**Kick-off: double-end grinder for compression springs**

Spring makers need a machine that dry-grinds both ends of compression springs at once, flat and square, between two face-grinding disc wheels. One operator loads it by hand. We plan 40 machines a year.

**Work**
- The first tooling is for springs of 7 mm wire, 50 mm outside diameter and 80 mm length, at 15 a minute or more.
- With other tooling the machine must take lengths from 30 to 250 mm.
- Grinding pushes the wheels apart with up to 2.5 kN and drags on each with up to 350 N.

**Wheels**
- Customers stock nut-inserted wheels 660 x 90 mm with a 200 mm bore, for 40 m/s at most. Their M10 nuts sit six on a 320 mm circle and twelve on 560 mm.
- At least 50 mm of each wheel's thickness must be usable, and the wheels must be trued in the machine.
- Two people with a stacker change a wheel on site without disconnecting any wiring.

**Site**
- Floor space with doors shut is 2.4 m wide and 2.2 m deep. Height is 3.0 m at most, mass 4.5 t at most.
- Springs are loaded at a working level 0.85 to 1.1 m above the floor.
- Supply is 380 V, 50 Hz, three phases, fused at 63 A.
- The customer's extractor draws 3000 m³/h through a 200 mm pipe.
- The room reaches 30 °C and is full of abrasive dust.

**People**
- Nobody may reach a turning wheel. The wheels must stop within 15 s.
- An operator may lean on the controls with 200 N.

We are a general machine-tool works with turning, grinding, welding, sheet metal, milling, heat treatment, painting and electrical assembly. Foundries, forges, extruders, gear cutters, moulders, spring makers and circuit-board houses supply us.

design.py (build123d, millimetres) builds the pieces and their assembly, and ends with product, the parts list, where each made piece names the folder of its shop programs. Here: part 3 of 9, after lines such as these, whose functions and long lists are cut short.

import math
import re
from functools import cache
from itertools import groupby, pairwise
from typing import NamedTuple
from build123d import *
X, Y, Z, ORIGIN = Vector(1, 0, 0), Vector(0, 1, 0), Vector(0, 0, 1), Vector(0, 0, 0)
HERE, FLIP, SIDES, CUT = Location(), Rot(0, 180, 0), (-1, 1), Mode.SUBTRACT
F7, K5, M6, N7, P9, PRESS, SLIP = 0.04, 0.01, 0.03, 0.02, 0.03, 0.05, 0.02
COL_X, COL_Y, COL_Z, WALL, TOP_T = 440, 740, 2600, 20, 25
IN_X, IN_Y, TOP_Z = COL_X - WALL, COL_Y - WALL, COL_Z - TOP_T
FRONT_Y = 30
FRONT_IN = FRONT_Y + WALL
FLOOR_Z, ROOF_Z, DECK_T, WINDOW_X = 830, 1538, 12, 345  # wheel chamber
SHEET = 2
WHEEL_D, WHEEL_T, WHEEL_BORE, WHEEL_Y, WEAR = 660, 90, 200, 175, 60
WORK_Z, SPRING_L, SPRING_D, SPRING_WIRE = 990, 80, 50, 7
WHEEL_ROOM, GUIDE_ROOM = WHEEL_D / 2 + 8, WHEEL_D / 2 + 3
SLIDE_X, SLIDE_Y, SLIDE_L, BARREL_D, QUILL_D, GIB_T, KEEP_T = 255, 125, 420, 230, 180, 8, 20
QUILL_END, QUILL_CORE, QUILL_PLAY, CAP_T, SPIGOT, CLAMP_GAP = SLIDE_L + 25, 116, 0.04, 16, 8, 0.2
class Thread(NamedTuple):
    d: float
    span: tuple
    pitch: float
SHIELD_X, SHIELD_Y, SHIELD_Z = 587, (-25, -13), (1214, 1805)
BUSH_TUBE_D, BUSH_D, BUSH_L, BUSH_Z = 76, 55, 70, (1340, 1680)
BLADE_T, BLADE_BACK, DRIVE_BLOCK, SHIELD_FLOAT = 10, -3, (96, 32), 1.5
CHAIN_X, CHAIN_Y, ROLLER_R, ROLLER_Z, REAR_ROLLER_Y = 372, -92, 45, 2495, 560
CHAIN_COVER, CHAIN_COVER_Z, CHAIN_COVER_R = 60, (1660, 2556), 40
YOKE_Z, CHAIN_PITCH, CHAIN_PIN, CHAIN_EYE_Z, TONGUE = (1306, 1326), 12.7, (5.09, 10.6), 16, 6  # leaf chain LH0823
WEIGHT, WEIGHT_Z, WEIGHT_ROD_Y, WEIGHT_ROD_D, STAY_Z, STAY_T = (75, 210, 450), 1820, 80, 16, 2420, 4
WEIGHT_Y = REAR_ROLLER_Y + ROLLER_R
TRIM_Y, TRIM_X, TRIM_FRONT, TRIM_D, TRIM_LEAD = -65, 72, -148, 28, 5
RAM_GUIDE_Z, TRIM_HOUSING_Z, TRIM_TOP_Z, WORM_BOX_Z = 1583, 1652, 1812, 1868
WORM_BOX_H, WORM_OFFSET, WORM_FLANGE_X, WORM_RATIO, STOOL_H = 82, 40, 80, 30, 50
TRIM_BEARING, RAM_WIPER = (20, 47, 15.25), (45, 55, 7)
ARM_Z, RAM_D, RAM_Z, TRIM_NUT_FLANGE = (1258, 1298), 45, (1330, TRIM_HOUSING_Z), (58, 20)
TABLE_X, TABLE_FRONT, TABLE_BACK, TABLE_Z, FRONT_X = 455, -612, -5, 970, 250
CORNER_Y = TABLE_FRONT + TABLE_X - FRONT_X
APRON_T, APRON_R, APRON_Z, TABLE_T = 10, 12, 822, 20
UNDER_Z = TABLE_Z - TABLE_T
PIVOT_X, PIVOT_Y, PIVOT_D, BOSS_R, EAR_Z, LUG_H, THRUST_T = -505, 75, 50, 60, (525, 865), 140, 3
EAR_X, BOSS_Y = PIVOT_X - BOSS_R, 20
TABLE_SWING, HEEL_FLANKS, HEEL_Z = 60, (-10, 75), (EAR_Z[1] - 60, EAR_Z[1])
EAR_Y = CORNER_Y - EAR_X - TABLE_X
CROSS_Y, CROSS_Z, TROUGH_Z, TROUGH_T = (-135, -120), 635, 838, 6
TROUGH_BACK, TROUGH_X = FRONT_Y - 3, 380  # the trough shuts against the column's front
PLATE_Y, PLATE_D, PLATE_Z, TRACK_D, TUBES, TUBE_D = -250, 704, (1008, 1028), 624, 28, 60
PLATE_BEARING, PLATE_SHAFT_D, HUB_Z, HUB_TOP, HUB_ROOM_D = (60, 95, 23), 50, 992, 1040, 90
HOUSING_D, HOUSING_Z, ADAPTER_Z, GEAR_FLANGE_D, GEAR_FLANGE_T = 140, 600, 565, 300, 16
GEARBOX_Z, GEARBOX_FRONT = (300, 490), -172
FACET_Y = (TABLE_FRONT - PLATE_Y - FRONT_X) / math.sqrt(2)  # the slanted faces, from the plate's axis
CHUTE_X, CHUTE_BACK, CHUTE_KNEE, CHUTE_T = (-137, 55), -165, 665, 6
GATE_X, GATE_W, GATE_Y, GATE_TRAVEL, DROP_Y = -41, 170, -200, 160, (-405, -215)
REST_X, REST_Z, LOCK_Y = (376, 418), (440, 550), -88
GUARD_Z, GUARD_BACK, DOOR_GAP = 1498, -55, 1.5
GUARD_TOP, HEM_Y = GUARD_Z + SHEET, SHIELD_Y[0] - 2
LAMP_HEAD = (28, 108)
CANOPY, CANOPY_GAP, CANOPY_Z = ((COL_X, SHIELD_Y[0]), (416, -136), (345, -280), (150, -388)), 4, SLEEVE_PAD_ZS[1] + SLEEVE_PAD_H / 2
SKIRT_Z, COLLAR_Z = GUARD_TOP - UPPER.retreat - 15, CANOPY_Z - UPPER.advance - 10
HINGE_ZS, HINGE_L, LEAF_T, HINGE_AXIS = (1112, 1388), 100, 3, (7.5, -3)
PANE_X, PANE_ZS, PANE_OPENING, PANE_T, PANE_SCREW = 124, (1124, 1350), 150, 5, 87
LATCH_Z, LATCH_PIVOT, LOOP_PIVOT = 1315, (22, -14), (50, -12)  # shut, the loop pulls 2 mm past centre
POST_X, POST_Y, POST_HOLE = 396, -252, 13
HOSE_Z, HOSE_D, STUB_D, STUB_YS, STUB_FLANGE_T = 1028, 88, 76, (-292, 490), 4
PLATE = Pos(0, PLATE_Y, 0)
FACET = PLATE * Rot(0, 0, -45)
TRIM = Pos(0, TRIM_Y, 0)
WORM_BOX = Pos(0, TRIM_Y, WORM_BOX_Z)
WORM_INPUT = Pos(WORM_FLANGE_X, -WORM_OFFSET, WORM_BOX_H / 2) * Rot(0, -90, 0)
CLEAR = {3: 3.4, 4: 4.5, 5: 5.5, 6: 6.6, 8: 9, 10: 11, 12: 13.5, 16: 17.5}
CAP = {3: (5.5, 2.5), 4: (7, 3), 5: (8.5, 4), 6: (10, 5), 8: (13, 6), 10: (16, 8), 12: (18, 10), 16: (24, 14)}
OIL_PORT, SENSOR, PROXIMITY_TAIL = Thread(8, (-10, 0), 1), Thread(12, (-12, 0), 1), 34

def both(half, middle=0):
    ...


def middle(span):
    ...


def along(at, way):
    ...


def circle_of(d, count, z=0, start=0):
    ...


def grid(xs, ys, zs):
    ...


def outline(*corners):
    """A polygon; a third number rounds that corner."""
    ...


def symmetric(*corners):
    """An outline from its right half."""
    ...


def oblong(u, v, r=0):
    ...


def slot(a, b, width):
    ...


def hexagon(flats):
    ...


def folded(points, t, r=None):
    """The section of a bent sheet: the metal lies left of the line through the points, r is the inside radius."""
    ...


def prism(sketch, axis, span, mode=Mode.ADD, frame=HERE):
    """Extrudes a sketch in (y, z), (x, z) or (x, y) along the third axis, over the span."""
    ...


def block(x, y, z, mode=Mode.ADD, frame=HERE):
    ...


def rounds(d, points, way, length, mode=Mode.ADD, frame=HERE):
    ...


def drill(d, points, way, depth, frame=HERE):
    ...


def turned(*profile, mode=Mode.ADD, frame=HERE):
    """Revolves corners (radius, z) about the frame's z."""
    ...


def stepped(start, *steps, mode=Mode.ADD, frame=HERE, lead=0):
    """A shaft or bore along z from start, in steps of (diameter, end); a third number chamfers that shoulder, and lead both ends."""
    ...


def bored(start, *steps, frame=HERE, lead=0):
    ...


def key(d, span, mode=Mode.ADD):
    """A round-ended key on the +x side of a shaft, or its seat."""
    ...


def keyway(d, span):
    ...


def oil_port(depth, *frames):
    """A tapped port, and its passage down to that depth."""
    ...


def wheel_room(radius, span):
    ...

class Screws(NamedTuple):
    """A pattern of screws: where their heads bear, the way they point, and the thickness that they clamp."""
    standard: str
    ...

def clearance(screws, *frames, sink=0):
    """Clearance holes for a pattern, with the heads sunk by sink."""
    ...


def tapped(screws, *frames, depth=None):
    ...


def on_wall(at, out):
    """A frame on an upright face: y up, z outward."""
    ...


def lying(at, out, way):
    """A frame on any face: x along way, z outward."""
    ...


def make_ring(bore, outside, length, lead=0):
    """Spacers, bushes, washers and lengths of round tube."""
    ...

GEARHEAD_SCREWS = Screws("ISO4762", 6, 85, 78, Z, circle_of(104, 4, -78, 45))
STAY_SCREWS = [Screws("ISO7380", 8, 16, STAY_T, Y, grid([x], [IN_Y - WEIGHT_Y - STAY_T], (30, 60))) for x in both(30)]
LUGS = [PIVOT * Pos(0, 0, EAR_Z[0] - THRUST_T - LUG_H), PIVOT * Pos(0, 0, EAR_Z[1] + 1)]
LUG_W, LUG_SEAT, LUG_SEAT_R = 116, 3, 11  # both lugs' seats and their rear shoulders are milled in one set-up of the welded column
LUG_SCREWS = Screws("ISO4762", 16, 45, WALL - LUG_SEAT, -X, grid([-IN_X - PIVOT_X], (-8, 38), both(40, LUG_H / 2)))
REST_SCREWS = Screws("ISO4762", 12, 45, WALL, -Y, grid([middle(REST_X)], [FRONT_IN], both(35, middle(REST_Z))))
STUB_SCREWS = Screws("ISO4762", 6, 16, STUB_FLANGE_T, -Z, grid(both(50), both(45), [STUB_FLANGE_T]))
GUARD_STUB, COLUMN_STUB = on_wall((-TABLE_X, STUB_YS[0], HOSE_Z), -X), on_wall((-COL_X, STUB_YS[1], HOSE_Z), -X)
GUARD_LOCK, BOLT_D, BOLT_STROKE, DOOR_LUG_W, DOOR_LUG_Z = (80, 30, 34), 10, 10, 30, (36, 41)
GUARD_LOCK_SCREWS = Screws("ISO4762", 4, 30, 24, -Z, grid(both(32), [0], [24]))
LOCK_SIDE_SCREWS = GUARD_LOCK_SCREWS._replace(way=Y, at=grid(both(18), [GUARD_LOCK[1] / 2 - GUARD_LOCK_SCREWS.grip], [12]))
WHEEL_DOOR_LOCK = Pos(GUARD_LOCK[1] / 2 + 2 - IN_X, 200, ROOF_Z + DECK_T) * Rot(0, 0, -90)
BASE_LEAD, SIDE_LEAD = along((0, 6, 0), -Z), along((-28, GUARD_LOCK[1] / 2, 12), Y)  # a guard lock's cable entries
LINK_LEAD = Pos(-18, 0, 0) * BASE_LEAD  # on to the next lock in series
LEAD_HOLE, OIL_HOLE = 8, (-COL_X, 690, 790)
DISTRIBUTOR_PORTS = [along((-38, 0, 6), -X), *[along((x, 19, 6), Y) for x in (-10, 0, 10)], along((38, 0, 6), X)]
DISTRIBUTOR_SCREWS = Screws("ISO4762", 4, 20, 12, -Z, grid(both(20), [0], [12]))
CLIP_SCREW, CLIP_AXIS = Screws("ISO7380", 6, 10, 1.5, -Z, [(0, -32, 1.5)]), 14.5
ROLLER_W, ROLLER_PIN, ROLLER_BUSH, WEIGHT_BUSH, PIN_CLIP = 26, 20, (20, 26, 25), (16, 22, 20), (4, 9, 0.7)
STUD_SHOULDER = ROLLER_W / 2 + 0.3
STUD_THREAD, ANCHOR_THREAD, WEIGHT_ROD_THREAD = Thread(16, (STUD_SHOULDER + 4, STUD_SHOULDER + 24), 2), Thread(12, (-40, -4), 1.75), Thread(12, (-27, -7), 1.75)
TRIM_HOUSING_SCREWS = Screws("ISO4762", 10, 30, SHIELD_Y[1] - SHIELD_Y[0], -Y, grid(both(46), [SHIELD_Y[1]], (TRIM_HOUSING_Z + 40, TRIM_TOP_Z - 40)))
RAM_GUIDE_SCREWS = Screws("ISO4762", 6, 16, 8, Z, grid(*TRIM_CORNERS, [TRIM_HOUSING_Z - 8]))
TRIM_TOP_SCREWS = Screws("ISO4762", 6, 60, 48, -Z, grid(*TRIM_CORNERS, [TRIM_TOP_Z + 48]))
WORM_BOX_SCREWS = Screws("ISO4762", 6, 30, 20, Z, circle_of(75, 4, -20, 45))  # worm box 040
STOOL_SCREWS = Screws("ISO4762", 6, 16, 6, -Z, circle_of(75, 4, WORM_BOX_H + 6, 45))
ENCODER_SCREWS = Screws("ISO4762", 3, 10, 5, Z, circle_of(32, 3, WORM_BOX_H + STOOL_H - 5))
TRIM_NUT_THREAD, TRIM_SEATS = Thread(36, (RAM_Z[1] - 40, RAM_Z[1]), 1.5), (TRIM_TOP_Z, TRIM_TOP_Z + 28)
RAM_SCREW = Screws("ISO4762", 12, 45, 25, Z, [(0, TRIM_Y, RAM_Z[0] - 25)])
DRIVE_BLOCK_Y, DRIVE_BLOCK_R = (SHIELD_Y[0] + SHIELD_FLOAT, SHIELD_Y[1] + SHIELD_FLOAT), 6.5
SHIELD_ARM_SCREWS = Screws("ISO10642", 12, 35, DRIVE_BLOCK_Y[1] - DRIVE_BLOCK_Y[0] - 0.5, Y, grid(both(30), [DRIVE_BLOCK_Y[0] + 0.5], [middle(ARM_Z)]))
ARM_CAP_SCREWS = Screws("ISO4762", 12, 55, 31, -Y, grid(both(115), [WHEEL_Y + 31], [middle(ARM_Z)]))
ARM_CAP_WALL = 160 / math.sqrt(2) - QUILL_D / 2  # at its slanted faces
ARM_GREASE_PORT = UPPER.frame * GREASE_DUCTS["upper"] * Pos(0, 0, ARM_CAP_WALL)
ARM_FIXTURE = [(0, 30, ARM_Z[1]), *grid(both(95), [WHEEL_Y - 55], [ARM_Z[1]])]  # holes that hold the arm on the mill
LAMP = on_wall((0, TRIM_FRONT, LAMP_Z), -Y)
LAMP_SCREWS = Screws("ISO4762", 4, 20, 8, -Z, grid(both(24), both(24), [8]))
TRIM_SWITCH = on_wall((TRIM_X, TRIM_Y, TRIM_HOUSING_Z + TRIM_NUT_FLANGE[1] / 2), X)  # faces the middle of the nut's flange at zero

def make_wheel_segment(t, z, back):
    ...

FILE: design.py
def make_roller_pin():
    """Its journal passes the bracket's one cheek and the bush; its thicker end is pressed into the other cheek."""
    with BuildPart() as part:
        stepped(-CHAIN_COVER / 2, (ROLLER_PIN - F7, ROLLER_W / 2), (ROLLER_PIN - 0.6, ROLLER_W / 2 + 4), (ROLLER_PIN + PRESS, CHAIN_COVER / 2), lead=0.5)
    return part.part


def make_roller_stud():
    head = (-STUD_SHOULDER - 10, -STUD_SHOULDER)
    with BuildPart() as part:
        stepped(head[0], (ROLLER_PIN - F7, STUD_SHOULDER), (13, STUD_THREAD.span[0]), (STUD_THREAD.d, STUD_THREAD.span[1]), lead=1.5)
        prism(hexagon(27), "z", head)
    return part.part


def make_roller_spacer():
    """Welded to the column's side, and tapped for the stud."""
    with BuildPart() as part:
        stepped(STUD_SHOULDER, (40, IN_X - CHAIN_X))
        bored(STUD_SHOULDER, (STUD_THREAD.d, IN_X - CHAIN_X))
    return part.part


def make_counterweight():
    w, d, h = WEIGHT
    with BuildPart() as part:
        prism(oblong(both(w / 2), both(d / 2)), "z", (0, h))
        drill(WEIGHT_BUSH[1], grid([0], both(WEIGHT_ROD_Y), [0]), Z, h)
        drill(ANCHOR_THREAD.d, [(0, 0, h)], -Z, 32)
    return part.part


def make_chain_anchor():
    top = CHAIN_EYE_Z + 6
    with BuildPart() as part:
        stepped(ANCHOR_THREAD.span[0], (ANCHOR_THREAD.d, ANCHOR_THREAD.span[1]), (9.4, 0), (15, top), lead=1.2)
        for side in SIDES:
            block((side * TONGUE / 2, side * 10), both(10), (8, top), CUT)
        drill(5.2, [(-TONGUE / 2, 0, CHAIN_EYE_Z)], X, TONGUE)
    return part.part


def make_chain_link():
    """The chain's last two outer plates, and the inner plates between them."""
    eyes = (0, CHAIN_EYE_Z), (0, CHAIN_EYE_Z + CHAIN_PITCH)
    with BuildPart() as part:
        prism(slot(*eyes, 12), "x", both(TONGUE / 2 + 2.2))
        block(both(TONGUE / 2 + 0.2), both(6), (0, 50), CUT)
        rounds(12, [(-TONGUE / 2 - 0.2, *eyes[1])], X, TONGUE + 0.4)
        drill(5.1, [(-TONGUE, *eyes[0])], X, 2 * TONGUE)
    return part.part


def make_chain_pin():
    d, grip = CHAIN_PIN
    with BuildPart() as part:  # ISO 4347
        stepped(-1.5, (8, 0), (d, grip), (PIN_CLIP[0], grip + PIN_CLIP[2] + 0.05), (d, grip + 2.5))
    return part.part


def make_pin_clip():
    groove, outside, t = PIN_CLIP
    with BuildPart() as part:  # DIN 6799
        add(make_ring(groove, outside, t))
        block((0, outside), both(0.42 * groove), (0, t), CUT)
    return part.part


def make_weight_rod():
    top = STAY_Z - ROOF_Z - DECK_T
    with BuildPart() as part:
        stepped(WEIGHT_ROD_THREAD.span[0], (WEIGHT_ROD_THREAD.d, 0), (WEIGHT_ROD_D, top, 1), (12, top + 12), lead=1.2)
    return part.part


def make_rod_stay():
    """Steadies the tops of a weight's two rods; it has screw holes for either side."""
    back = IN_Y - WEIGHT_Y
    with BuildPart() as part:
        prism(folded([(-WEIGHT_ROD_Y - 20, 0), (back, 0), (back, 75)], STAY_T, 5), "x", both(44))
        drill(12.5, grid([0], both(WEIGHT_ROD_Y), [0]), Z, STAY_T)
        drill(36, [ORIGIN], Z, STAY_T)
        for screws in STAY_SCREWS:
            clearance(screws)
    return part.part


# ---------------------------------------------------------------- guide trim drive

def make_shield_arm(cap=False):
    """Clamped round the upper spindle housing, it takes the shield along with the head."""
    corners = ((130, 1), (130, 31, 3), (98, 31, 6.5), (98, 62, 20), (48, 112, 20)) if cap else ((50, DRIVE_BLOCK_Y[1] - WHEEL_Y), (50, -160, 20), (130, -50, 20), (130, 0))
    with BuildPart() as part:
        prism(symmetric(*corners), "z", ARM_Z, frame=Pos(0, WHEEL_Y, 0))
        wheel_room((QUILL_D - QUILL_PLAY) / 2, ARM_Z)
        if cap:
            clearance(ARM_CAP_SCREWS)
            oil_port(ARM_CAP_WALL + 2, ARM_GREASE_PORT)
        else:
            tapped(ARM_CAP_SCREWS)
            tapped(SHIELD_ARM_SCREWS)
            drill(CLEAR[8], ARM_FIXTURE, -Z, ARM_Z[1] - ARM_Z[0])
    return part.part


def make_trim_ram():
    d, span, _ = TRIM_NUT_THREAD
    with BuildPart() as part:
        stepped(RAM_Z[0], (RAM_D, RAM_Z[1]), lead=1)
        bored(span[0] - WEAR - 15, (TRIM_D + 2, span[0] - 5), (d + 0.6, span[0] - 1), (d, RAM_Z[1]))
        tapped(RAM_SCREW, TRIM.inverse())
    return part.part


def make_trim_nut():
    """Screwed into the ram; its flange ends the travel both ways."""
    (d, span, _), (flange, t) = TRIM_NUT_THREAD, TRIM_NUT_FLANGE
    with BuildPart() as part:
        stepped(span[0], (d, span[1] - 3), (d - 2.3, span[1]), (flange, span[1] + t), lead=0.5)
        bored(span[0], (TRIM_D + 0.1, span[1] + t))
    return part.part


TRIM_KEY = both(35, WORM_BOX_Z + WORM_BOX_H / 2)
TRIM_THREAD = Thread(TRIM_BEARING[0], (TRIM_SEATS[1] + TRIM_BEARING[2] + 1, WORM_BOX_Z - 2), 1)


def make_trim_screw():
    top = WORM_BOX_Z + WORM_BOX_H
    with BuildPart() as part:
        stepped(TRIM_NUT_THREAD[1][0] - 5, (TRIM_D, TRIM_TOP_Z), (TRIM_BEARING[0] + K5, TRIM_THREAD.span[0] - 2), (18.4, TRIM_THREAD.span[0]),
                (TRIM_THREAD.d, TRIM_THREAD.span[1]), (18, top), (8, top + STOOL_H + 25), lead=0.5)
        key(18, TRIM_KEY, CUT)
    return part.part


def make_ram_guide():
    flange, back, toe = TRIM_HOUSING_Z - RAM_GUIDE_SCREWS.grip, SHIELD_Y[0], 6 - TRIM_X
    with BuildPart() as part:
        prism(oblong(both(TRIM_X), (TRIM_FRONT, back)), "z", (flange, TRIM_HOUSING_Z))
        prism(outline((32, TRIM_Y - 34, 6), (32, back), (toe, back), (toe, back - 12), (-32, back - 12, 10.5), (-32, TRIM_Y - 34, 6)), "z", (RAM_GUIDE_Z, flange))
        prism(outline((-TRIM_X - 10, flange), (toe + 3, flange, 4.5), (-32, RAM_GUIDE_Z), (-TRIM_X - 10, RAM_GUIDE_Z)), "y", (TRIM_Y, back), CUT)
        bored(RAM_GUIDE_Z, (RAM_WIPER[1], RAM_GUIDE_Z + RAM_WIPER[2]), (RAM_D + 1, TRIM_HOUSING_Z), frame=TRIM)
        clearance(RAM_GUIDE_SCREWS)
    return part.part


def make_trim_housing():
    with BuildPart() as part:
        prism(symmetric((TRIM_X, TRIM_FRONT, 4), (TRIM_X, SHIELD_Y[0])), "z", (TRIM_HOUSING_Z, TRIM_TOP_Z))
        bored(TRIM_HOUSING_Z, (TRIM_NUT_FLANGE[0] + 4, RAM_Z[1] + TRIM_NUT_FLANGE[1] + WEAR), (40, TRIM_TOP_Z), frame=TRIM)
        for screws in (TRIM_HOUSING_SCREWS, RAM_GUIDE_SCREWS, TRIM_TOP_SCREWS):
            tapped(screws)
        tapped(LAMP_SCREWS, LAMP)
        drill(30, [ORIGIN], -Z, 42, LAMP)  # the lamp's lead
        drill(12, [(0, 0, -30)], X, TRIM_X, LAMP)
        drill(SENSOR.d, [ORIGIN], -Z, TRIM_X, TRIM_SWITCH)
    return part.part


def make_trim_top():
    _, seat, width = TRIM_BEARING
    with BuildPart() as part:
        prism(oblong(both(TRIM_X + 1), (TRIM_FRONT - 6, SHIELD_Y[1]), 4), "z", (TRIM_TOP_Z, WORM_BOX_Z))
        bored(TRIM_TOP_Z, (seat - N7, TRIM_SEATS[0] + width), (seat - 7, TRIM_SEATS[1]), (seat - N7, WORM_BOX_Z), frame=TRIM, lead=1)
        clearance(TRIM_TOP_SCREWS, sink=8)
        clearance(WORM_BOX_SCREWS, WORM_BOX, sink=36)
    return part.part


def make_worm_box():
    h, front = WORM_BOX_H, -80
    with BuildPart() as part:
        prism(oblong(both(56), (front, 48), 8), "z", (0, h))
        with BuildSketch(Plane.XZ.offset(-front)):
            with Locations((0, h / 2)), GridLocations(48, 22, 2, 3):
                RectangleRounded(42, 16, 3)
        extrude(amount=-5, mode=CUT)
        with Locations(*grid(both(56), [19], [h / 2 + 13 * k for k in range(-2, 3)])):  # cooling ribs
            Box(8, 40, 9, mode=CUT)
        rounds(54, [(-62, -WORM_OFFSET, h / 2)], X, 62 + WORM_FLANGE_X)
        drill(44, [(-62, -WORM_OFFSET, h / 2)], X, 2)
        prism(oblong(both(45), both(45), 5), "z", (0, 6.5), frame=WORM_INPUT)
        drill(6.5, grid(both(35), [front], (6, h - 6)), Y, 10)
        bored(0, (30.1, h))
        bored(0, (25.1, 110), frame=WORM_INPUT)
        tapped(WORM_BOX_SCREWS)
        tapped(STOOL_SCREWS)
        tapped(GEARHEAD_SCREWS, WORM_INPUT, depth=6.5)
        bored(h / 2 - 9.1, (55, h / 2 + 9.1))
    return part.part


def make_worm_wheel():
    """The ring nut on top sets the slip clutch, which saves screw, nut and key at the ends of the travel."""
    top = WORM_BOX_H + 16
    with BuildPart() as part:
        stepped(0, (30, WORM_BOX_H / 2 - 9), (54.6, WORM_BOX_H / 2 + 9), (30, WORM_BOX_H + 1), (44, top))
        bored(0, (18, top))
        keyway(18, (0, top))
    return part.part


def make_worm():
    with BuildPart() as part:
        stepped(2, (25, 109.9))
        bored(2, (15, 38))
        keyway(15, (2, 38))
    return part.part


def make_small_gearmotor(screws):
    """90 mm frame; z = 0 is the gearhead's face, and the screws' grip is the length of its gears."""
    gears, cowl = -screws.grip, (-screws.grip - 157, -screws.grip - 102)
    with BuildPart() as part:
        prism(oblong(both(45), both(45), 5), "z", (gears, 0))
        with BuildSketch(Plane.XY.offset(gears + 8)):  # seam between gearhead and motor flange
            Rectangle(92, 92)
            RectangleRounded(88, 88, 4, mode=CUT)
        extrude(amount=1, mode=CUT)
        stepped(cowl[1], (80, gears))
        prism(symmetric((22, -43, 8), (43, -22, 8), (43, 22, 8), (22, 43, 8)), "z", cowl)
        with Locations((0, 0, cowl[0])), GridLocations(9, 0, 6, 1):  # fan grille
            Box(4, 50, 4, mode=CUT)
        prism(oblong(both(30), (gears - 52, gears + 16), 6), "x", (-82, -30))
        bored(-30, (15.1, 0))
        clearance(screws)
    return part.part


def make_small_gearmotor_shaft():
    with BuildPart() as part:
        stepped(-29.9, (15, 38), lead=0.5)
        key(15, (12, 36))
    return part.part


def make_encoder_stool():
    with BuildPart() as part:
        stepped(WORM_BOX_H, (90, WORM_BOX_H + STOOL_SCREWS.grip), (62, WORM_BOX_H + STOOL_H), lead=1)
        bored(WORM_BOX_H, (48, WORM_BOX_H + STOOL_H - ENCODER_SCREWS.grip), (20, WORM_BOX_H + STOOL_H))
        clearance(STOOL_SCREWS)
        clearance(ENCODER_SCREWS)
    return part.part


def make_encoder():
    foot = WORM_BOX_H + STOOL_H
    with BuildPart() as part:
        stepped(foot, (42, foot + 52), lead=1)
        bored(foot, (14.1, foot + 30))
        tapped(ENCODER_SCREWS)
    return part.part


def make_work_lamp():
    aside, reach = LAMP_HEAD
    head = along((aside, -118, reach), -Y)
    with BuildPart() as part:
        prism(oblong(both(31), both(31), 3), "z", (0, LAMP_SCREWS.grip))
        stepped(0, (40, 26), (26, 40))
        with BuildLine() as neck:
            FilletPolyline((0, 0, 30), (0, 0, reach), (aside, -125, reach), radius=60)
        with BuildSketch(Plane.XY.offset(30)):
            Circle(9)
        sweep(path=neck.line)
        turned((0, 0), (27, 0, 6), (31, 36), (33, 36), (36, 86), (31, 86), (31, 80), (0, 80), frame=head)
        stepped(-12, (26, 1), lead=1, frame=head)  # the neck's nut
        block(both(6, aside - 15), both(5, -142), (reach, reach + 29))  # rocker switch
        block(both(5), both(2), (0, TERMINAL_DEPTH), CUT)  # terminals
        clearance(LAMP_SCREWS)
    return part.part


def make_oil_distributor():
    with BuildPart() as part:
        prism(oblong(both(28), both(9), 2), "z", (0, DISTRIBUTOR_SCREWS.grip))
        for port in DISTRIBUTOR_PORTS:
            rounds(9, [ORIGIN], -Z, 10, frame=port)
            drill(4, [ORIGIN], -Z, 10, port)
        clearance(DISTRIBUTOR_SCREWS)
    return part.part


def make_conduit_clip():
    t = CLIP_SCREW.grip
    with BuildPart() as part:
        rounds(25 + 2 * t, [(-8, 0, CLIP_AXIS)], X, 16)
        block(both(8), (-48, 0), (0, t))
        drill(25, [(-8, 0, CLIP_AXIS)], X, 16)
        clearance(CLIP_SCREW)
    return part.part


# ---------------------------------------------------------------- table

INNER_X, MITRE = TABLE_X - APRON_T, APRON_T * math.tan(math.radians(22.5))
GUIDE_SCREWS = Screws("ISO10642", 8, 35, WORK_Z - TABLE_Z - 0.5, -Z, [(x, y, WORK_Z - 0.5) for x, y in ((-230, 90), (-170, 0), (0, -170), (170, 0), (230, 90), (170, -170))])
GATE_STOP = Screws("ISO4762", 8, 12, 0, Z, [(GATE_X, DROP_Y[0] + GATE_TRAVEL + CAP[8][0] / 2, TABLE_Z)])
ADAPTER_SCREWS = Screws("ISO10642", 10, 45, HOUSING_Z - ADAPTER_Z - 5.5, Z, circle_of(124, 6, ADAPTER_Z + 5.5))
GEARBOX_SCREWS = Screws("ISO4017", 12, 35, GEAR_FLANGE_T, Z, circle_of(265, 4, ADAPTER_Z - GEAR_FLANGE_T, 45))
PLATE_SCREWS = Screws("ISO4762", 10, 25, 9, -Z, circle_of(110, 6, PLATE_Z[0] + 9, 30))
HUB_SCREW = Screws("ISO10642", 12, 35, 8, -Z, [(0, 0, HUB_TOP + 8)])
HUB_KEY, GEARBOX_KEY = (HUB_Z + 2, HUB_Z + 42), (GEARBOX_Z[0] + 60, GEARBOX_Z[1] - 30)
FOOT_SCREWS = Screws("ISO4762", 12, 35, CROSS_Y[1] - CROSS_Y[0], Y, grid([middle(REST_X)], [CROSS_Y[0]], (780, 840)))
GUARD_SCREWS = Screws("ISO7380", 8, 16, SHEET, -Z, grid([0], (-380, -200, -75), [TABLE_Z + SHEET]))
GUARD_FEET = [Pos(x, 0, 0) for x in both(TABLE_X - 24)]
DOOR_LOCKS = [Pos(x, TABLE_FRONT + SHEET + GUARD_LOCK[1] / 2 + 2, TABLE_Z) for x in both(182)]
FOOT_LOCK = Pos(middle(REST_X), -16, REST_Z[1]) * Rot(0, 0, 90)  # its bolt enters the foot when the table is shut
GUARD_LOCKS = dict(zip(("left door", "right door", "wheel door", "table"), (*DOOR_LOCKS, WHEEL_DOOR_LOCK, FOOT_LOCK)))
PLATE_MOTOR_LEAD = along((326, -134, middle(GEARBOX_Z) - 64), -Z)
LEAD_PASSAGE, RIB_PASSAGE, CROSS_PASSAGE = 20, (0, -545, UNDER_Z - 24), (-385, middle(CROSS_Y), UNDER_Z - 28)  # for the guard switches' leads
# The lock screw stays in the table's foot and swings into a slot of the rest; its spigot centres it there, and its head draws the foot down
LOCK_AXIS, LOCK_DEPTH, LOCK_TRAVEL, LOCK_SPIGOT, LOCK_HEAD = Vector(middle(REST_X), LOCK_Y), 26, 6, (22, 6), (32, 14)
LOCK_SLOT_W, LOCK_SLOT_ANGLE = 18, 11
LOCK_THREAD = Thread(16, (REST_Z[1] - 10, REST_Z[1] + LOCK_DEPTH), 2)
PIVOT_SCREW = Screws("ISO4026", 10, 30, 0, -Y, [(0, (PIVOT_D - F7) / 2 + 30, LUG_H / 2)])
BOSS_PORT, HOUSING_PORT = on_wall((0, BOSS_R, middle(EAR_Z)), Y), on_wall((HOUSING_D / 2, 0, UNDER_Z - 45), X)
PLATE_THREAD, PLATE_SEAL = Thread(PLATE_BEARING[0], (CROSS_Z - 16, CROSS_Z - 3), 2), (70, 100, 10)
GUIDE_DOWEL, GUIDE_DOWELS = (8, 35), grid(both(215), [40], [TABLE_Z])
RUNNER_T, GATE_LEDGE, GATE_PLAY = 8, 12, 0.3
RUNNER_SCREWS = Screws("ISO10642", 6, 16, RUNNER_T - 0.5, Z, grid(both(60, GATE_X), (FACET_Y + 50, GATE_Y - 30), [TABLE_Z + 0.5]))
# The gate's lock lies on its side in a pocket of the table; its bolt rides on the runner's edge until the gate is home
RUNNER_EDGE, GATE_LOCK_Y, GATE_LOCK_SINK = GATE_X - GATE_W / 2 - GATE_LEDGE, -381, 12.5
GATE_LOCK = FACET * lying((RUNNER_EDGE - 1 - GUARD_LOCK[2], GATE_LOCK_Y, TABLE_Z - GATE_LOCK_SINK + GUARD_LOCK[1] / 2), X, -Y)
GATE_LOCK_POCKET = (RUNNER_EDGE - GUARD_LOCK[2] - 5, RUNNER_EDGE + BOLT_STROKE), (FACET_Y, GATE_LOCK_Y + GUARD_LOCK[0] / 2 + 4), 8.5

def make_apron():
    with BuildPart() as part:
        prism(folded([(EAR_X, BOSS_Y), (EAR_X, EAR_Y), (-FRONT_X, TABLE_FRONT), (FRONT_X, TABLE_FRONT), (TABLE_X, CORNER_Y), (TABLE_X, TABLE_BACK)], APRON_T, APRON_R), "z", (EAR_Z[0], TABLE_Z))
        shoulder = (-TABLE_X - CORNER_Y + PLATE_Y) / math.sqrt(2)
        block((-700, shoulder), (FACET_Y - 1, -100), (EAR_Z[1], TABLE_Z), CUT, FACET)
        prism(outline((CHUTE_X[0], EAR_Z[0]), (CHUTE_X[0], APRON_Z - 45), (CHUTE_X[0] + 48, APRON_Z), (120, APRON_Z), (120, EAR_Z[0])), "y", (FACET_Y - 1, FACET_Y + 60), CUT, FACET)
        block(both(FRONT_X - 20), both(30, TABLE_FRONT), (EAR_Z[0], APRON_Z), CUT)
        prism(outline((-120, EAR_Z[0]), (-120, APRON_Z), (-62, APRON_Z), (185, 662), (260, 662), (260, EAR_Z[0])), "y", (FACET_Y - 1, FACET_Y + 60), CUT, PLATE * Rot(0, 0, 45))
        block(both(30, TABLE_X), (CORNER_Y + 20, TABLE_BACK), (EAR_Z[0], 662), CUT)
    return part.part


def make_table_top():
    with BuildPart() as part:
        corners = [(FRONT_X - MITRE, TABLE_FRONT + APRON_T, APRON_R), (INNER_X, CORNER_Y + MITRE, APRON_R)]
        back = [(INNER_X, SHIELD_Y[0] - 3), (COL_X - BLADE_T - 3, SHIELD_Y[0] - 3), (TROUGH_X + 24, BLADE_BACK), (TROUGH_X + 17, BLADE_BACK), (TROUGH_X, TROUGH_BACK)]
        prism(symmetric(*corners, *back), "z", (UNDER_Z, TABLE_Z))
        wheel_room(WHEEL_ROOM, (UNDER_Z, TABLE_Z))
        bored(UNDER_Z, (PLATE_SEAL[1], TABLE_Z), frame=PLATE)
        drill(GUIDE_DOWEL[0] - N7, GUIDE_DOWELS, -Z, TABLE_T, PLATE)
        prism(oblong(both(GATE_W / 2 - 5, GATE_X), DROP_Y, 10), "z", (UNDER_Z, TABLE_Z), CUT, FACET)
        tapped(GUIDE_SCREWS, PLATE, depth=TABLE_T)
        tapped(GUARD_SCREWS, *GUARD_FEET, depth=TABLE_T)
        tapped(GUARD_LOCK_SCREWS, *DOOR_LOCKS)
        prism(oblong(*GATE_LOCK_POCKET), "z", (TABLE_Z - GATE_LOCK_SINK, TABLE_Z), CUT, FACET)
        tapped(LOCK_SIDE_SCREWS, GATE_LOCK)
        entries = [*[lock * BASE_LEAD for lock in DOOR_LOCKS], DOOR_LOCKS[0] * LINK_LEAD, GATE_LOCK * SIDE_LEAD]
        drill(LEAD_HOLE, [entry.position for entry in entries], -Z, TABLE_T)
        drill(12, grid(both(POST_X), [POST_Y], [TABLE_Z]), -Z, TABLE_T)  # they take eye bolts to lift the table
    return part.part


def make_table_wall():
    with BuildPart() as part:
        prism(outline((CORNER_Y + 15, EAR_Z[0]), (BOSS_Y, EAR_Z[0]), (BOSS_Y, EAR_Z[1]), (TABLE_BACK, EAR_Z[1]), (TABLE_BACK, TABLE_Z), (CORNER_Y + 15, TABLE_Z)), "x", (-TABLE_X, -INNER_X))
    return part.part


def make_ear_plate():
    with BuildPart() as part:
        prism(outline((EAR_X + APRON_T, BOSS_Y), (EAR_X + APRON_T, EAR_Y + MITRE, APRON_R), (-TABLE_X, CORNER_Y + APRON_T + MITRE), (-TABLE_X, BOSS_Y)), "z", (0, APRON_T))
    return part.part


def make_ear_gusset():
    with BuildPart() as part:
        prism(outline((0, 0), (0, 100), (-4, 100), (-100, 4), (-100, 0)), "y", both(APRON_T / 2))
    return part.part


def heel_line():
    """Two flanks leave the boss's round back for a face that stops on the column's wall when the table is swung right out."""
    wall, roots = -COL_X - PIVOT_X, [X.rotate(Axis.Z, angle) * BOSS_R for angle in HEEL_FLANKS]
    tips = [Vector(wall, (BOSS_R ** 2 - wall * root.X) / root.Y) for root in roots]
    return [tuple(p.rotate(Axis.Z, TABLE_SWING))[:2] for p in (roots[0], *tips, roots[1])]


def make_pivot_boss():
    with BuildPart() as part:
        stepped(EAR_Z[0], (2 * BOSS_R, EAR_Z[1]))
        prism(outline((0, 0), *heel_line()), "z", HEEL_Z)
        block(both(BOSS_R), (BOSS_Y - PIVOT_Y, 0), EAR_Z)
        block(both(BOSS_R), (-BOSS_R, BOSS_Y - PIVOT_Y), EAR_Z, CUT)
        bored(EAR_Z[0], (PIVOT_D + 10, EAR_Z[0] + BUSH_L), (PIVOT_D + 4, EAR_Z[1] - BUSH_L), (PIVOT_D + 10, EAR_Z[1]))
        oil_port(BOSS_R, BOSS_PORT)
    return part.part


def make_pivot_lug():
    wall, half = LUG_SEAT - COL_X - PIVOT_X, LUG_W / 2
    with BuildPart() as part:
        prism(outline((wall, -half), (wall, half), (-30, half), (-56, 30), (-56, -30), (-30, -half)), "z", (0, LUG_H))
        bored(0, (PIVOT_D, LUG_H))
        tapped(LUG_SCREWS)
        drill(PIVOT_SCREW.d, [(0, 0, LUG_H / 2)], Y, BOSS_R)
    return part.part


def make_pivot_pin():
    top = LUGS[1].position.Z + LUG_H
    with BuildPart() as part:
        stepped(LUGS[0].position.Z, (PIVOT_D - F7, top - 3), (PIVOT_D - 0.6, top), (PIVOT_D + 14, top + 10), lead=2)
    return part.part


def make_pivot_bush():
    return make_ring(PIVOT_D + PRESS, PIVOT_D + 10 + PRESS, BUSH_L, 1)


def make_pivot_washer():
    return make_ring(PIVOT_D + 0.5, 100, THRUST_T)


def make_grease_nipple():
    with BuildPart() as part:  # DIN 71412 A
        turned((1, -5.5), (OIL_PORT.d / 2, -5.5), (OIL_PORT.d / 2, 3), (2.2, 5.5), (3.3, 7.5, 1), (2, 9.5), (1, 9.5))
        prism(hexagon(9), "z", (0, 3))
    return part.part


def make_cross_wall():
    notch = math.sqrt((WHEEL_ROOM + TROUGH_T) ** 2 - (WHEEL_Y - CROSS_Y[1]) ** 2)
    with BuildPart() as part:
        prism(symmetric((INNER_X, CROSS_Z), (INNER_X, UNDER_Z), (notch, UNDER_Z), (notch, TROUGH_Z - TROUGH_T)), "y", CROSS_Y)
        prism(slot((335, CROSS_Z), (335, CROSS_Z + 48), 22), "y", CROSS_Y, CUT)
        clearance(FOOT_SCREWS)
        drill(LEAD_PASSAGE, [Vector(CROSS_PASSAGE) - Y * 10], Y, 20)
    return part.part


def make_trough_floor():
    """Its lip laps over the sill of the column's window, so that grit and fragments stay inside."""
    span = (TROUGH_Z - TROUGH_T, TROUGH_Z)
    with BuildPart() as part:
        with Locations((0, WHEEL_Y, 0)):
            add(make_wheel_segment(TROUGH_T, span[0], TROUGH_BACK))
        block(both(TROUGH_X), (TROUGH_BACK - 2 * TROUGH_T, TROUGH_BACK), span)
        prism(oblong(both(WINDOW_X - 35), (TROUGH_BACK - 2 * TROUGH_T, FRONT_IN), 5), "z", span)
    return part.part


def make_trough_wing():
    """Covers the column's window beside the trough."""
    root = (WHEEL_ROOM + TROUGH_T) * math.sin(math.acos((WHEEL_Y - TROUGH_BACK) / WHEEL_ROOM))
    with BuildPart() as part:
        prism(oblong((root, TROUGH_X), both((UNDER_Z - TROUGH_Z) / 2)), "y", (TROUGH_BACK - TROUGH_T, TROUGH_BACK))
    return part.part


def make_table_rib():
    front, back = TABLE_FRONT + APRON_T, PLATE_Y - HOUSING_D / 2
    with BuildPart() as part:
        prism(outline((front, UNDER_Z), (front, APRON_Z), (-455, 652), (back, 652), (back, UNDER_Z)), "x", both(7.5))
        drill(LEAD_PASSAGE, [Vector(RIB_PASSAGE) - X * 10], X, 20)
    return part.part


def make_chute_cheek():
    mouth = FACET_Y + APRON_T
    with BuildPart() as part:
        prism(outline((mouth, EAR_Z[0]), (CHUTE_BACK, CHUTE_KNEE), (CHUTE_BACK, UNDER_Z), (mouth, UNDER_Z)), "x", (0, CHUTE_T))
    return part.part


def make_chute_floor():
    with BuildPart() as part:
        prism(folded([(FACET_Y + APRON_T + 4, EAR_Z[0] + 2), (CHUTE_BACK, CHUTE_KNEE), (CHUTE_BACK, UNDER_Z)], CHUTE_T, 8), "x", CHUTE_X)
    return part.part


def make_plate_housing():
    _, seat, width = PLATE_BEARING
    with BuildPart() as part:
        stepped(HOUSING_Z, (HOUSING_D + 10, CROSS_Z), (HOUSING_D, UNDER_Z))
        bored(HOUSING_Z, (seat - N7, CROSS_Z + width), (seat - 9, UNDER_Z - width), (seat - N7, UNDER_Z))
        oil_port(HOUSING_D / 2, HOUSING_PORT)
        tapped(ADAPTER_SCREWS)
    return part.part


def make_gearbox_adapter():
    with BuildPart() as part:
        stepped(ADAPTER_Z, (GEAR_FLANGE_D, HOUSING_Z), (PLATE_BEARING[1] - 0.05, HOUSING_Z + 6), lead=1)
        bored(ADAPTER_Z, (230.05, ADAPTER_Z + 5), (PLATE_SHAFT_D + 1, HOUSING_Z + 6))
        clearance(ADAPTER_SCREWS, sink=0.5)
        tapped(GEARBOX_SCREWS)
    return part.part


def make_plate_shaft():
    """The collar runs in the guide plate with a narrow gap, and keeps grit from the bearings."""
    (d, _, width), span = PLATE_BEARING, PLATE_THREAD.span
    with BuildPart() as part:
        stepped(GEARBOX_Z[0] + 30, (PLATE_SHAFT_D - SLIP, span[0], 1.5), (d, span[1]), (d - 3, CROSS_Z + 1), (d + K5, CROSS_Z + width), (d - 0.6, UNDER_Z - width), (d + M6, UNDER_Z, 2),
                (PLATE_SEAL[0], TABLE_Z - 5), (90, HUB_Z), (PLATE_SHAFT_D - SLIP, HUB_TOP - 2), lead=1)
        key(PLATE_SHAFT_D, HUB_KEY, CUT)
        key(PLATE_SHAFT_D, GEARBOX_KEY, CUT)
        tapped(HUB_SCREW)
    return part.part


def make_plate_hub():
    with BuildPart() as part:
        stepped(HUB_Z, (140, PLATE_Z[0]), (79.97, HUB_TOP), lead=1)
        bored(HUB_Z, (PLATE_SHAFT_D, HUB_TOP), lead=1)
        keyway(PLATE_SHAFT_D, (HUB_Z, HUB_TOP))
        tapped(PLATE_SCREWS)
    return part.part


def make_hub_washer():
    with BuildPart() as part:
        stepped(HUB_TOP, (72, HUB_TOP + HUB_SCREW.grip), lead=0.5)
        clearance(HUB_SCREW)
    return part.part


def make_loading_plate():
    with BuildPart() as part:
        stepped(PLATE_Z[0], (PLATE_D, PLATE_Z[1]))
        bored(PLATE_Z[0], (80, PLATE_Z[1]))
        drill(TUBE_D, circle_of(TRACK_D, TUBES, PLATE_Z[0]), Z, PLATE_Z[1] - PLATE_Z[0])
        drill(110, circle_of(360, 6, PLATE_Z[0]), Z, PLATE_Z[1] - PLATE_Z[0])
        clearance(PLATE_SCREWS, sink=11)
    return part.part


def make_spring_tube():
    low, high = WORK_Z + 8, WORK_Z + SPRING_L - 8
    with BuildPart() as part:
        stepped(low, (TUBE_D - 1, PLATE_Z[0], 0.5), (TUBE_D + PRESS, PLATE_Z[1]), (TUBE_D + 4, high))
        bored(low, (SPRING_D + 0.5, high), lead=1)
    return part.part


def make_work_spring():
    r, pitch = (SPRING_D - SPRING_WIRE) / 2, SPRING_L / 5
    with BuildPart() as part:
        with BuildLine():
            coil = Helix(pitch, SPRING_L, r)
        with BuildSketch(Plane(origin=coil @ 0, z_dir=coil % 0)):
            Circle(SPRING_WIRE / 2)
        sweep(is_frenet=True)
        block(both(SPRING_D), both(SPRING_D), (0, SPRING_L), Mode.INTERSECT)
    return part.part


def gate_section(play):
    half, top = GATE_W / 2 + play, TABLE_Z + RUNNER_T + play
    right = [(half + GATE_LEDGE, TABLE_Z - 1), (half + GATE_LEDGE, top), (half, top), (half, WORK_Z + 1)]
    return [(GATE_X + side * x, z) for side in SIDES for x, z in right[::side]]


def make_lower_guide():
    with BuildPart() as part:
        stepped(TABLE_Z, (PLATE_D + 8, WORK_Z), frame=PLATE)
        prism(oblong(both(GATE_W / 2 + 28, GATE_X), (FACET_Y + 12, GATE_Y), 4), "z", (TABLE_Z, WORK_Z), frame=FACET)
        wheel_room(GUIDE_ROOM, (TABLE_Z, WORK_Z))
        block(both(PLATE_D), (TABLE_BACK, PLATE_D), (TABLE_Z, WORK_Z), CUT)
        bored(TABLE_Z, (91, WORK_Z), frame=PLATE)
        prism(outline(*gate_section(GATE_PLAY)), "y", (FACET_Y, GATE_Y), CUT, FACET)
        prism(oblong((GATE_LOCK_POCKET[0][0], RUNNER_EDGE - GATE_PLAY), *GATE_LOCK_POCKET[1:]), "z", (TABLE_Z, WORK_Z), CUT, FACET)
        drill(GUIDE_DOWEL[0], GUIDE_DOWELS, Z, WORK_Z - TABLE_Z, PLATE)
        clearance(GUIDE_SCREWS, PLATE, sink=1)
    return part.part


def make_gate():
    span, front, grip = (TABLE_Z + RUNNER_T, WORK_Z), FACET_Y + 18, both(68, GATE_X - 5)
    left, right = both(GATE_W / 2, GATE_X)
    with BuildPart() as part:
        prism(outline((left, GATE_Y), (left, front), (grip[0], front), (grip[0], FACET_Y - 52, 12), (grip[1], FACET_Y - 52, 12), (grip[1], front), (right, front), (right, GATE_Y)), "z", span)
        prism(slot((GATE_X - 45, FACET_Y - 24), (GATE_X + 35, FACET_Y - 24), 28), "z", span, CUT)
        drill(CLEAR[GATE_STOP.d], GATE_STOP.at, Z, GATE_STOP.length + 1)
        tapped(RUNNER_SCREWS, depth=span[1] - span[0])
    return part.part


def make_gate_runner():
    """Screwed under the gate; its edges run beneath the guide's ledges."""
    with BuildPart() as part:
        prism(oblong(both(GATE_W / 2 + GATE_LEDGE, GATE_X), (FACET_Y + 18, GATE_Y), 2), "z", (TABLE_Z, TABLE_Z + RUNNER_T))
        prism(oblong(both(BOLT_STROKE, RUNNER_EDGE), both(BOLT_D / 2 + 1, GATE_LOCK_Y), 2), "z", (TABLE_Z, TABLE_Z + RUNNER_T), CUT)
        clearance(RUNNER_SCREWS, sink=0.5)
        tapped(GATE_STOP)
    return part.part


def make_plate_gearmotor():
    """Bevel gearbox with its feet to the front, and its motor; z is the output's axis."""
    (low, high), level, front, back = GEARBOX_Z, middle(GEARBOX_Z), GEARBOX_FRONT, 165
    sole, flange = front - 10, ADAPTER_Z - GEAR_FLANGE_T
    motor, box = Pos(0, -30, level + 2) * Rot(0, 90, 0), on_wall((346, -148, level), -Y)
    with BuildPart() as part:
        prism(outline((-122, front), (170, front, 10), (170, 60, 20), (90, back, 60), (-172, back, 50), (-150, -110, 60)), "z", GEARBOX_Z)
        prism(outline((front, low, 5), (95, low, 60), (back + 2, low + 45, 30), (back + 2, high, 40), (front, high, 5)), "x", both(200), Mode.INTERSECT)
        prism(oblong((-170, 176), GEARBOX_Z, 28), "y", both(200), Mode.INTERSECT)
        for x, z in (((-128, -78), GEARBOX_Z), ((70, 128), GEARBOX_Z), ((120, 166), both(42, level + 5))):
            prism(oblong(x, z, 4), "y", (sole, front + 14))
        drill(16, grid(both(103), [sole], both(58, level - 2)), Y, 20)
        stepped(0, (90, 12), (62, 14), lead=1, frame=along((-146, -75, level - 5), -X))  # bearing cover
        for plug in (along((-10, front, low + 45), -Y), Pos(-10, -150, high)):  # oil drain and breather
            stepped(-2, (26, 3), frame=plug)
            prism(hexagon(14), "z", (3, 9), frame=plug)
        turned((0, high), (112, high), (104, high + 14, 6), (80, high + 18, 10), (80, flange, 12), (GEAR_FLANGE_D / 2, flange), (GEAR_FLANGE_D / 2, ADAPTER_Z), (0, ADAPTER_Z))
        stepped(ADAPTER_Z, (230, ADAPTER_Z + 4))
        turned((0, 160), (84, 160), (84, 226, 10), (122, 226), (122, 241), (119, 242), (122, 243), (122, 258), (76, 258), (76, 452), (95, 452), (95, 512, 40), (72, 546, 8), (0, 546), frame=motor)
        with Locations(motor * Pos(0, 0, 366)), PolarLocations(83, 28):
            Box(20, 3.5, 172)
        with Locations(motor * Pos(0, 0, 546)), PolarLocations(43, 20):  # fan grille
            Box(40, 5, 6, mode=CUT)
        prism(oblong(both(46), both(48), 8), "z", (-58, 0), frame=box)
        prism(oblong(both(36), both(38), 12), "z", (0, 12), frame=box)
        rounds(7, grid(both(39), both(41), [0]), Z, 3, frame=box)
        rounds(24, [ORIGIN], -Z, 24, frame=PLATE_MOTOR_LEAD)
        stepped(44, (30, 52), lead=1, frame=along(box.position + Y * 20, X))  # blanking plug of the spare entry
        for turn in range(0, 360, 90):  # the fan cowl's screws
            stepped(93, (9, 98), lead=1, frame=motor * Rot(0, 0, turn) * along((0, 0, 474), X))
        bored(low + 15, (70.1, high + 0.1), (PLATE_SHAFT_D + 12, ADAPTER_Z + 4))
        clearance(GEARBOX_SCREWS)
    return part.part


def make_gearbox_sleeve():
    span = (GEARBOX_Z[0] + 15.1, GEARBOX_Z[1])
    with BuildPart() as part:
        stepped(span[0], (70, span[1]))
        bored(span[0], (PLATE_SHAFT_D, span[1]))
        keyway(PLATE_SHAFT_D, span)
    return part.part


def make_table_rest(slotted=True):
    with BuildPart() as part:
        prism(outline((FRONT_Y, REST_Z[0]), (FRONT_Y, REST_Z[1]), (CROSS_Y[1] + 12, REST_Z[1]), (CROSS_Y[1], REST_Z[1] - 4), (CROSS_Y[1], REST_Z[0])), "x", REST_X)
        if slotted:
            block(both(LOCK_SLOT_W / 2), (LOCK_Y, 0), REST_Z, CUT, Pos(LOCK_AXIS) * Rot(0, 0, -LOCK_SLOT_ANGLE))
        bored(REST_Z[0], (LOCK_SPIGOT[0], REST_Z[0] + LOCK_SPIGOT[1]), (LOCK_SLOT_W, REST_Z[1]), frame=Pos(LOCK_AXIS))
        tapped(REST_SCREWS)
        tapped(GUARD_LOCK_SCREWS, FOOT_LOCK)
    return part.part


def make_table_foot():
    back, nose, under = LOCK_Y + 28, FOOT_LOCK.position.Y + 16, REST_Z[1] + DOOR_LUG_Z[0]
    with BuildPart() as part:
        prism(outline((CROSS_Y[1], REST_Z[1]), (back, REST_Z[1]), (back, under, 10.5), (nose, under), (nose, under + 14), (back, 640, 12), (CROSS_Y[1] + 30, 700, 12),
                      (CROSS_Y[1] + 30, 865), (CROSS_Y[1], 865)), "x", REST_X)
        drill(LOCK_THREAD.d, [LOCK_AXIS + Z * REST_Z[1]], Z, LOCK_DEPTH + 3 * LOCK_THREAD.pitch)
        drill(BOLT_D + 2, [(0, 0, DOOR_LUG_Z[0])], Z, BOLT_STROKE, FOOT_LOCK)
        tapped(FOOT_SCREWS)
    return part.part


def make_lock_screw():
    (d, (start, tip), _), seat = LOCK_THREAD, REST_Z[0]
    with BuildPart() as part:
        stepped(seat - 5, (LOCK_SPIGOT[0] - 0.1, seat + LOCK_SPIGOT[1] - 1, 2), (d, start - 6), (12.5, start), (d, tip), lead=2)
        prism(hexagon(LOCK_HEAD[0]), "z", (seat - LOCK_HEAD[1], seat))
    return part.part


# ---------------------------------------------------------------- guard

def handed(side):
    """Turns a part of the right side over for the left."""
    return HERE if side > 0 else FLIP


HINGES = [Pos(side * TABLE_X, CORNER_Y, z) * handed(side) for side in SIDES for z in HINGE_ZS]
DOOR_LEAF = Rot(0, 0, -45)
LEAF_HOLES = [(4 * (-1) ** k, HINGE_L / 4 * (k - 1.5)) for k in range(4)]  # staggered
SIDE_LEAF_Y, DOOR_LEAF_Y, NUT_STRIP_T = 28, -24, 6
SIDE_LEAF_SCREWS = Screws("ISO7380", 6, 12, LEAF_T + SHEET, -X, [(LEAF_T, SIDE_LEAF_Y + off, z) for off, z in LEAF_HOLES])
DOOR_LEAF_SCREWS = Screws("ISO7380", 6, 12, LEAF_T + SHEET, -X, [(LEAF_T, DOOR_LEAF_Y - off, z) for off, z in LEAF_HOLES])
SIDE_STRIP, DOOR_STRIP = Pos(-SHEET - NUT_STRIP_T / 2, SIDE_LEAF_Y, 0), Pos(-SHEET - NUT_STRIP_T / 2, DOOR_LEAF_Y, 0) * Rot(0, 0, 180)
PANES = [on_wall(p, -Y) for p in grid(both(PANE_X), [TABLE_FRONT], PANE_ZS)]
PANE_SCREWS = Screws("ISO7380", 8, 16, SHEET + PANE_T, -Z, grid(both(PANE_SCREW), both(PANE_SCREW), [0]))
LAMP_AXIS = (LAMP_HEAD[0], TRIM_FRONT - LAMP_HEAD[1])
LATCH, LEVER_T, KEEPER_X, LOOP_WIRE, LOOP_PLAY = Pos(0, TABLE_FRONT, LATCH_Z), 13, -23.5, 4.8, 0.1
LATCH_SCREWS = Screws("ISO7380", 4, 16, 2 + SHEET + PANE_T, Y, grid([32], [-2], both(19)))
KEEPER_SCREWS = Screws("ISO7380", 4, 16, 2 + SHEET + PANE_T, Y, grid([-38], [-2], both(7)))
STUB_ANGLE, STUB_LENGTHS = 45, (175, 90)
POST_THREADS = [Thread(12, span, 1.75) for span in ((TABLE_Z - 19, TABLE_Z - 4), (GUARD_TOP + 5.5, GUARD_TOP + 21))]
HOSE_PATH = [(-COL_X - STUB_FLANGE_T - 36, STUB_YS[1] - 36), (-COL_X - STUB_FLANGE_T - 114, STUB_YS[1] - 114),
             (-TABLE_X - STUB_FLANGE_T - 232, STUB_YS[0] + 232), (-TABLE_X - STUB_FLANGE_T - 98, STUB_YS[0] + 98)]


def canopy_line(gap, back=0):
    """The canopy's plan, wider by gap all round, from its left end at y = back to its right."""
    line = [Vector(-x, y) for x, y in CANOPY] + [Vector(p) for p in reversed(CANOPY)]
    ways = [(b - a).normalized() for a, b in pairwise(line)]
    corners = [p - Z.cross(a + b) * (gap / (1 + a.dot(b))) for p, (a, b) in zip(line[1:], pairwise(ways))]
    first, last = (corners[k] + ways[k] * ((back - corners[k].Y) / ways[k].Y) for k in (0, -1))
    return [(p.X, p.Y) for p in (first, *corners, last)]


def canopy_plan(gap, back=0):
    first, *corners, last = canopy_line(gap, back)
    return outline(first, *[(*corner, 2 * SHEET + gap) for corner in corners], last)


def make_guard_side(side):
    with BuildPart() as part:
        line = [(side * x, z) for x, z in ((TABLE_X - 38, TABLE_Z), (TABLE_X, TABLE_Z), (TABLE_X, GUARD_Z), (POST_X - 28, GUARD_Z))]
        prism(folded(line[::side], SHEET), "y", (CORNER_Y + DOOR_GAP, GUARD_BACK))
        prism(canopy_plan(CANOPY_GAP + SHEET + 1), "z", both(5, GUARD_Z), CUT)
        hem = [(side * x, y) for x, y in ((TABLE_X, GUARD_BACK), (TABLE_X, HEM_Y - 20), (COL_X + 5, HEM_Y))]  # meets the shield's blade
        prism(folded(hem[::side], SHEET), "z", (TABLE_Z + 3 * SHEET, GUARD_Z - 3 * SHEET))
        drill(POST_HOLE, [(side * POST_X, POST_Y, GUARD_Z)], -Z, SHEET)
        clearance(GUARD_SCREWS, GUARD_FEET[side > 0])
        clearance(SIDE_LEAF_SCREWS, *HINGES)
        if side < 0:
            drill(STUB_D, [ORIGIN], -Z, SHEET, GUARD_STUB)
            clearance(STUB_SCREWS._replace(grip=STUB_FLANGE_T + SHEET), GUARD_STUB)
    return part.part


def make_guard_door(side):
    with BuildPart() as part:
        line = [(side * x, y) for x, y in ((DOOR_GAP, TABLE_FRONT), (FRONT_X, TABLE_FRONT), (TABLE_X - DOOR_GAP, CORNER_Y - DOOR_GAP))]
        prism(folded(line[::side], SHEET, 8), "z", (TABLE_Z + 3, GUARD_Z - SHEET))
        for frame in PANES:
            prism(oblong(both(PANE_OPENING / 2), both(PANE_OPENING / 2), 18), "z", (-SHEET, 0), CUT, frame)
        clearance(PANE_SCREWS, *PANES)
        clearance(DOOR_LEAF_SCREWS, *[hinge * DOOR_LEAF for hinge in HINGES])
        clearance(LATCH_SCREWS if side > 0 else KEEPER_SCREWS, LATCH)
        if side < 0:
            block(both(101, GATE_X), both(5, FACET_Y), (TABLE_Z, TABLE_Z + 30), CUT, FACET)
    return part.part


def make_door_roof():
    with BuildPart() as part:
        prism(outline((DOOR_GAP, TABLE_FRONT), (FRONT_X, TABLE_FRONT, 10), (TABLE_X - DOOR_GAP, CORNER_Y - DOOR_GAP), (DOOR_GAP, CORNER_Y - DOOR_GAP, 10)), "z", both(SHEET / 2))
    return part.part


def make_guard_roof():
    """Lies on the sides' flanges. Its opening widens to the rear, so that the table swings off the canopy; its rear corners follow the hems, clear of the shield."""
    edge = TABLE_X - 4
    with BuildPart() as part:
        prism(symmetric((edge, CORNER_Y + DOOR_GAP), (edge, HEM_Y - 12), (edge - 4, HEM_Y - 2)), "z", (GUARD_Z, GUARD_TOP))
        prism(canopy_plan(CANOPY_GAP), "z", (GUARD_Z, GUARD_TOP), CUT)
        drill(POST_HOLE, grid(both(POST_X), [POST_Y], [GUARD_Z]), Z, SHEET)
    return part.part


def make_roof_collar():
    with BuildPart() as part:
        prism(folded(canopy_line(CANOPY_GAP + SHEET, HEM_Y - 6), SHEET, 2 * SHEET + CANOPY_GAP), "z", (COLLAR_Z, GUARD_Z))
    return part.part


def make_canopy_skirt():
    with BuildPart() as part:
        prism(folded(canopy_line(0, SHIELD_Y[0] - 0.5), SHEET), "z", (SKIRT_Z, CANOPY_Z))
    return part.part
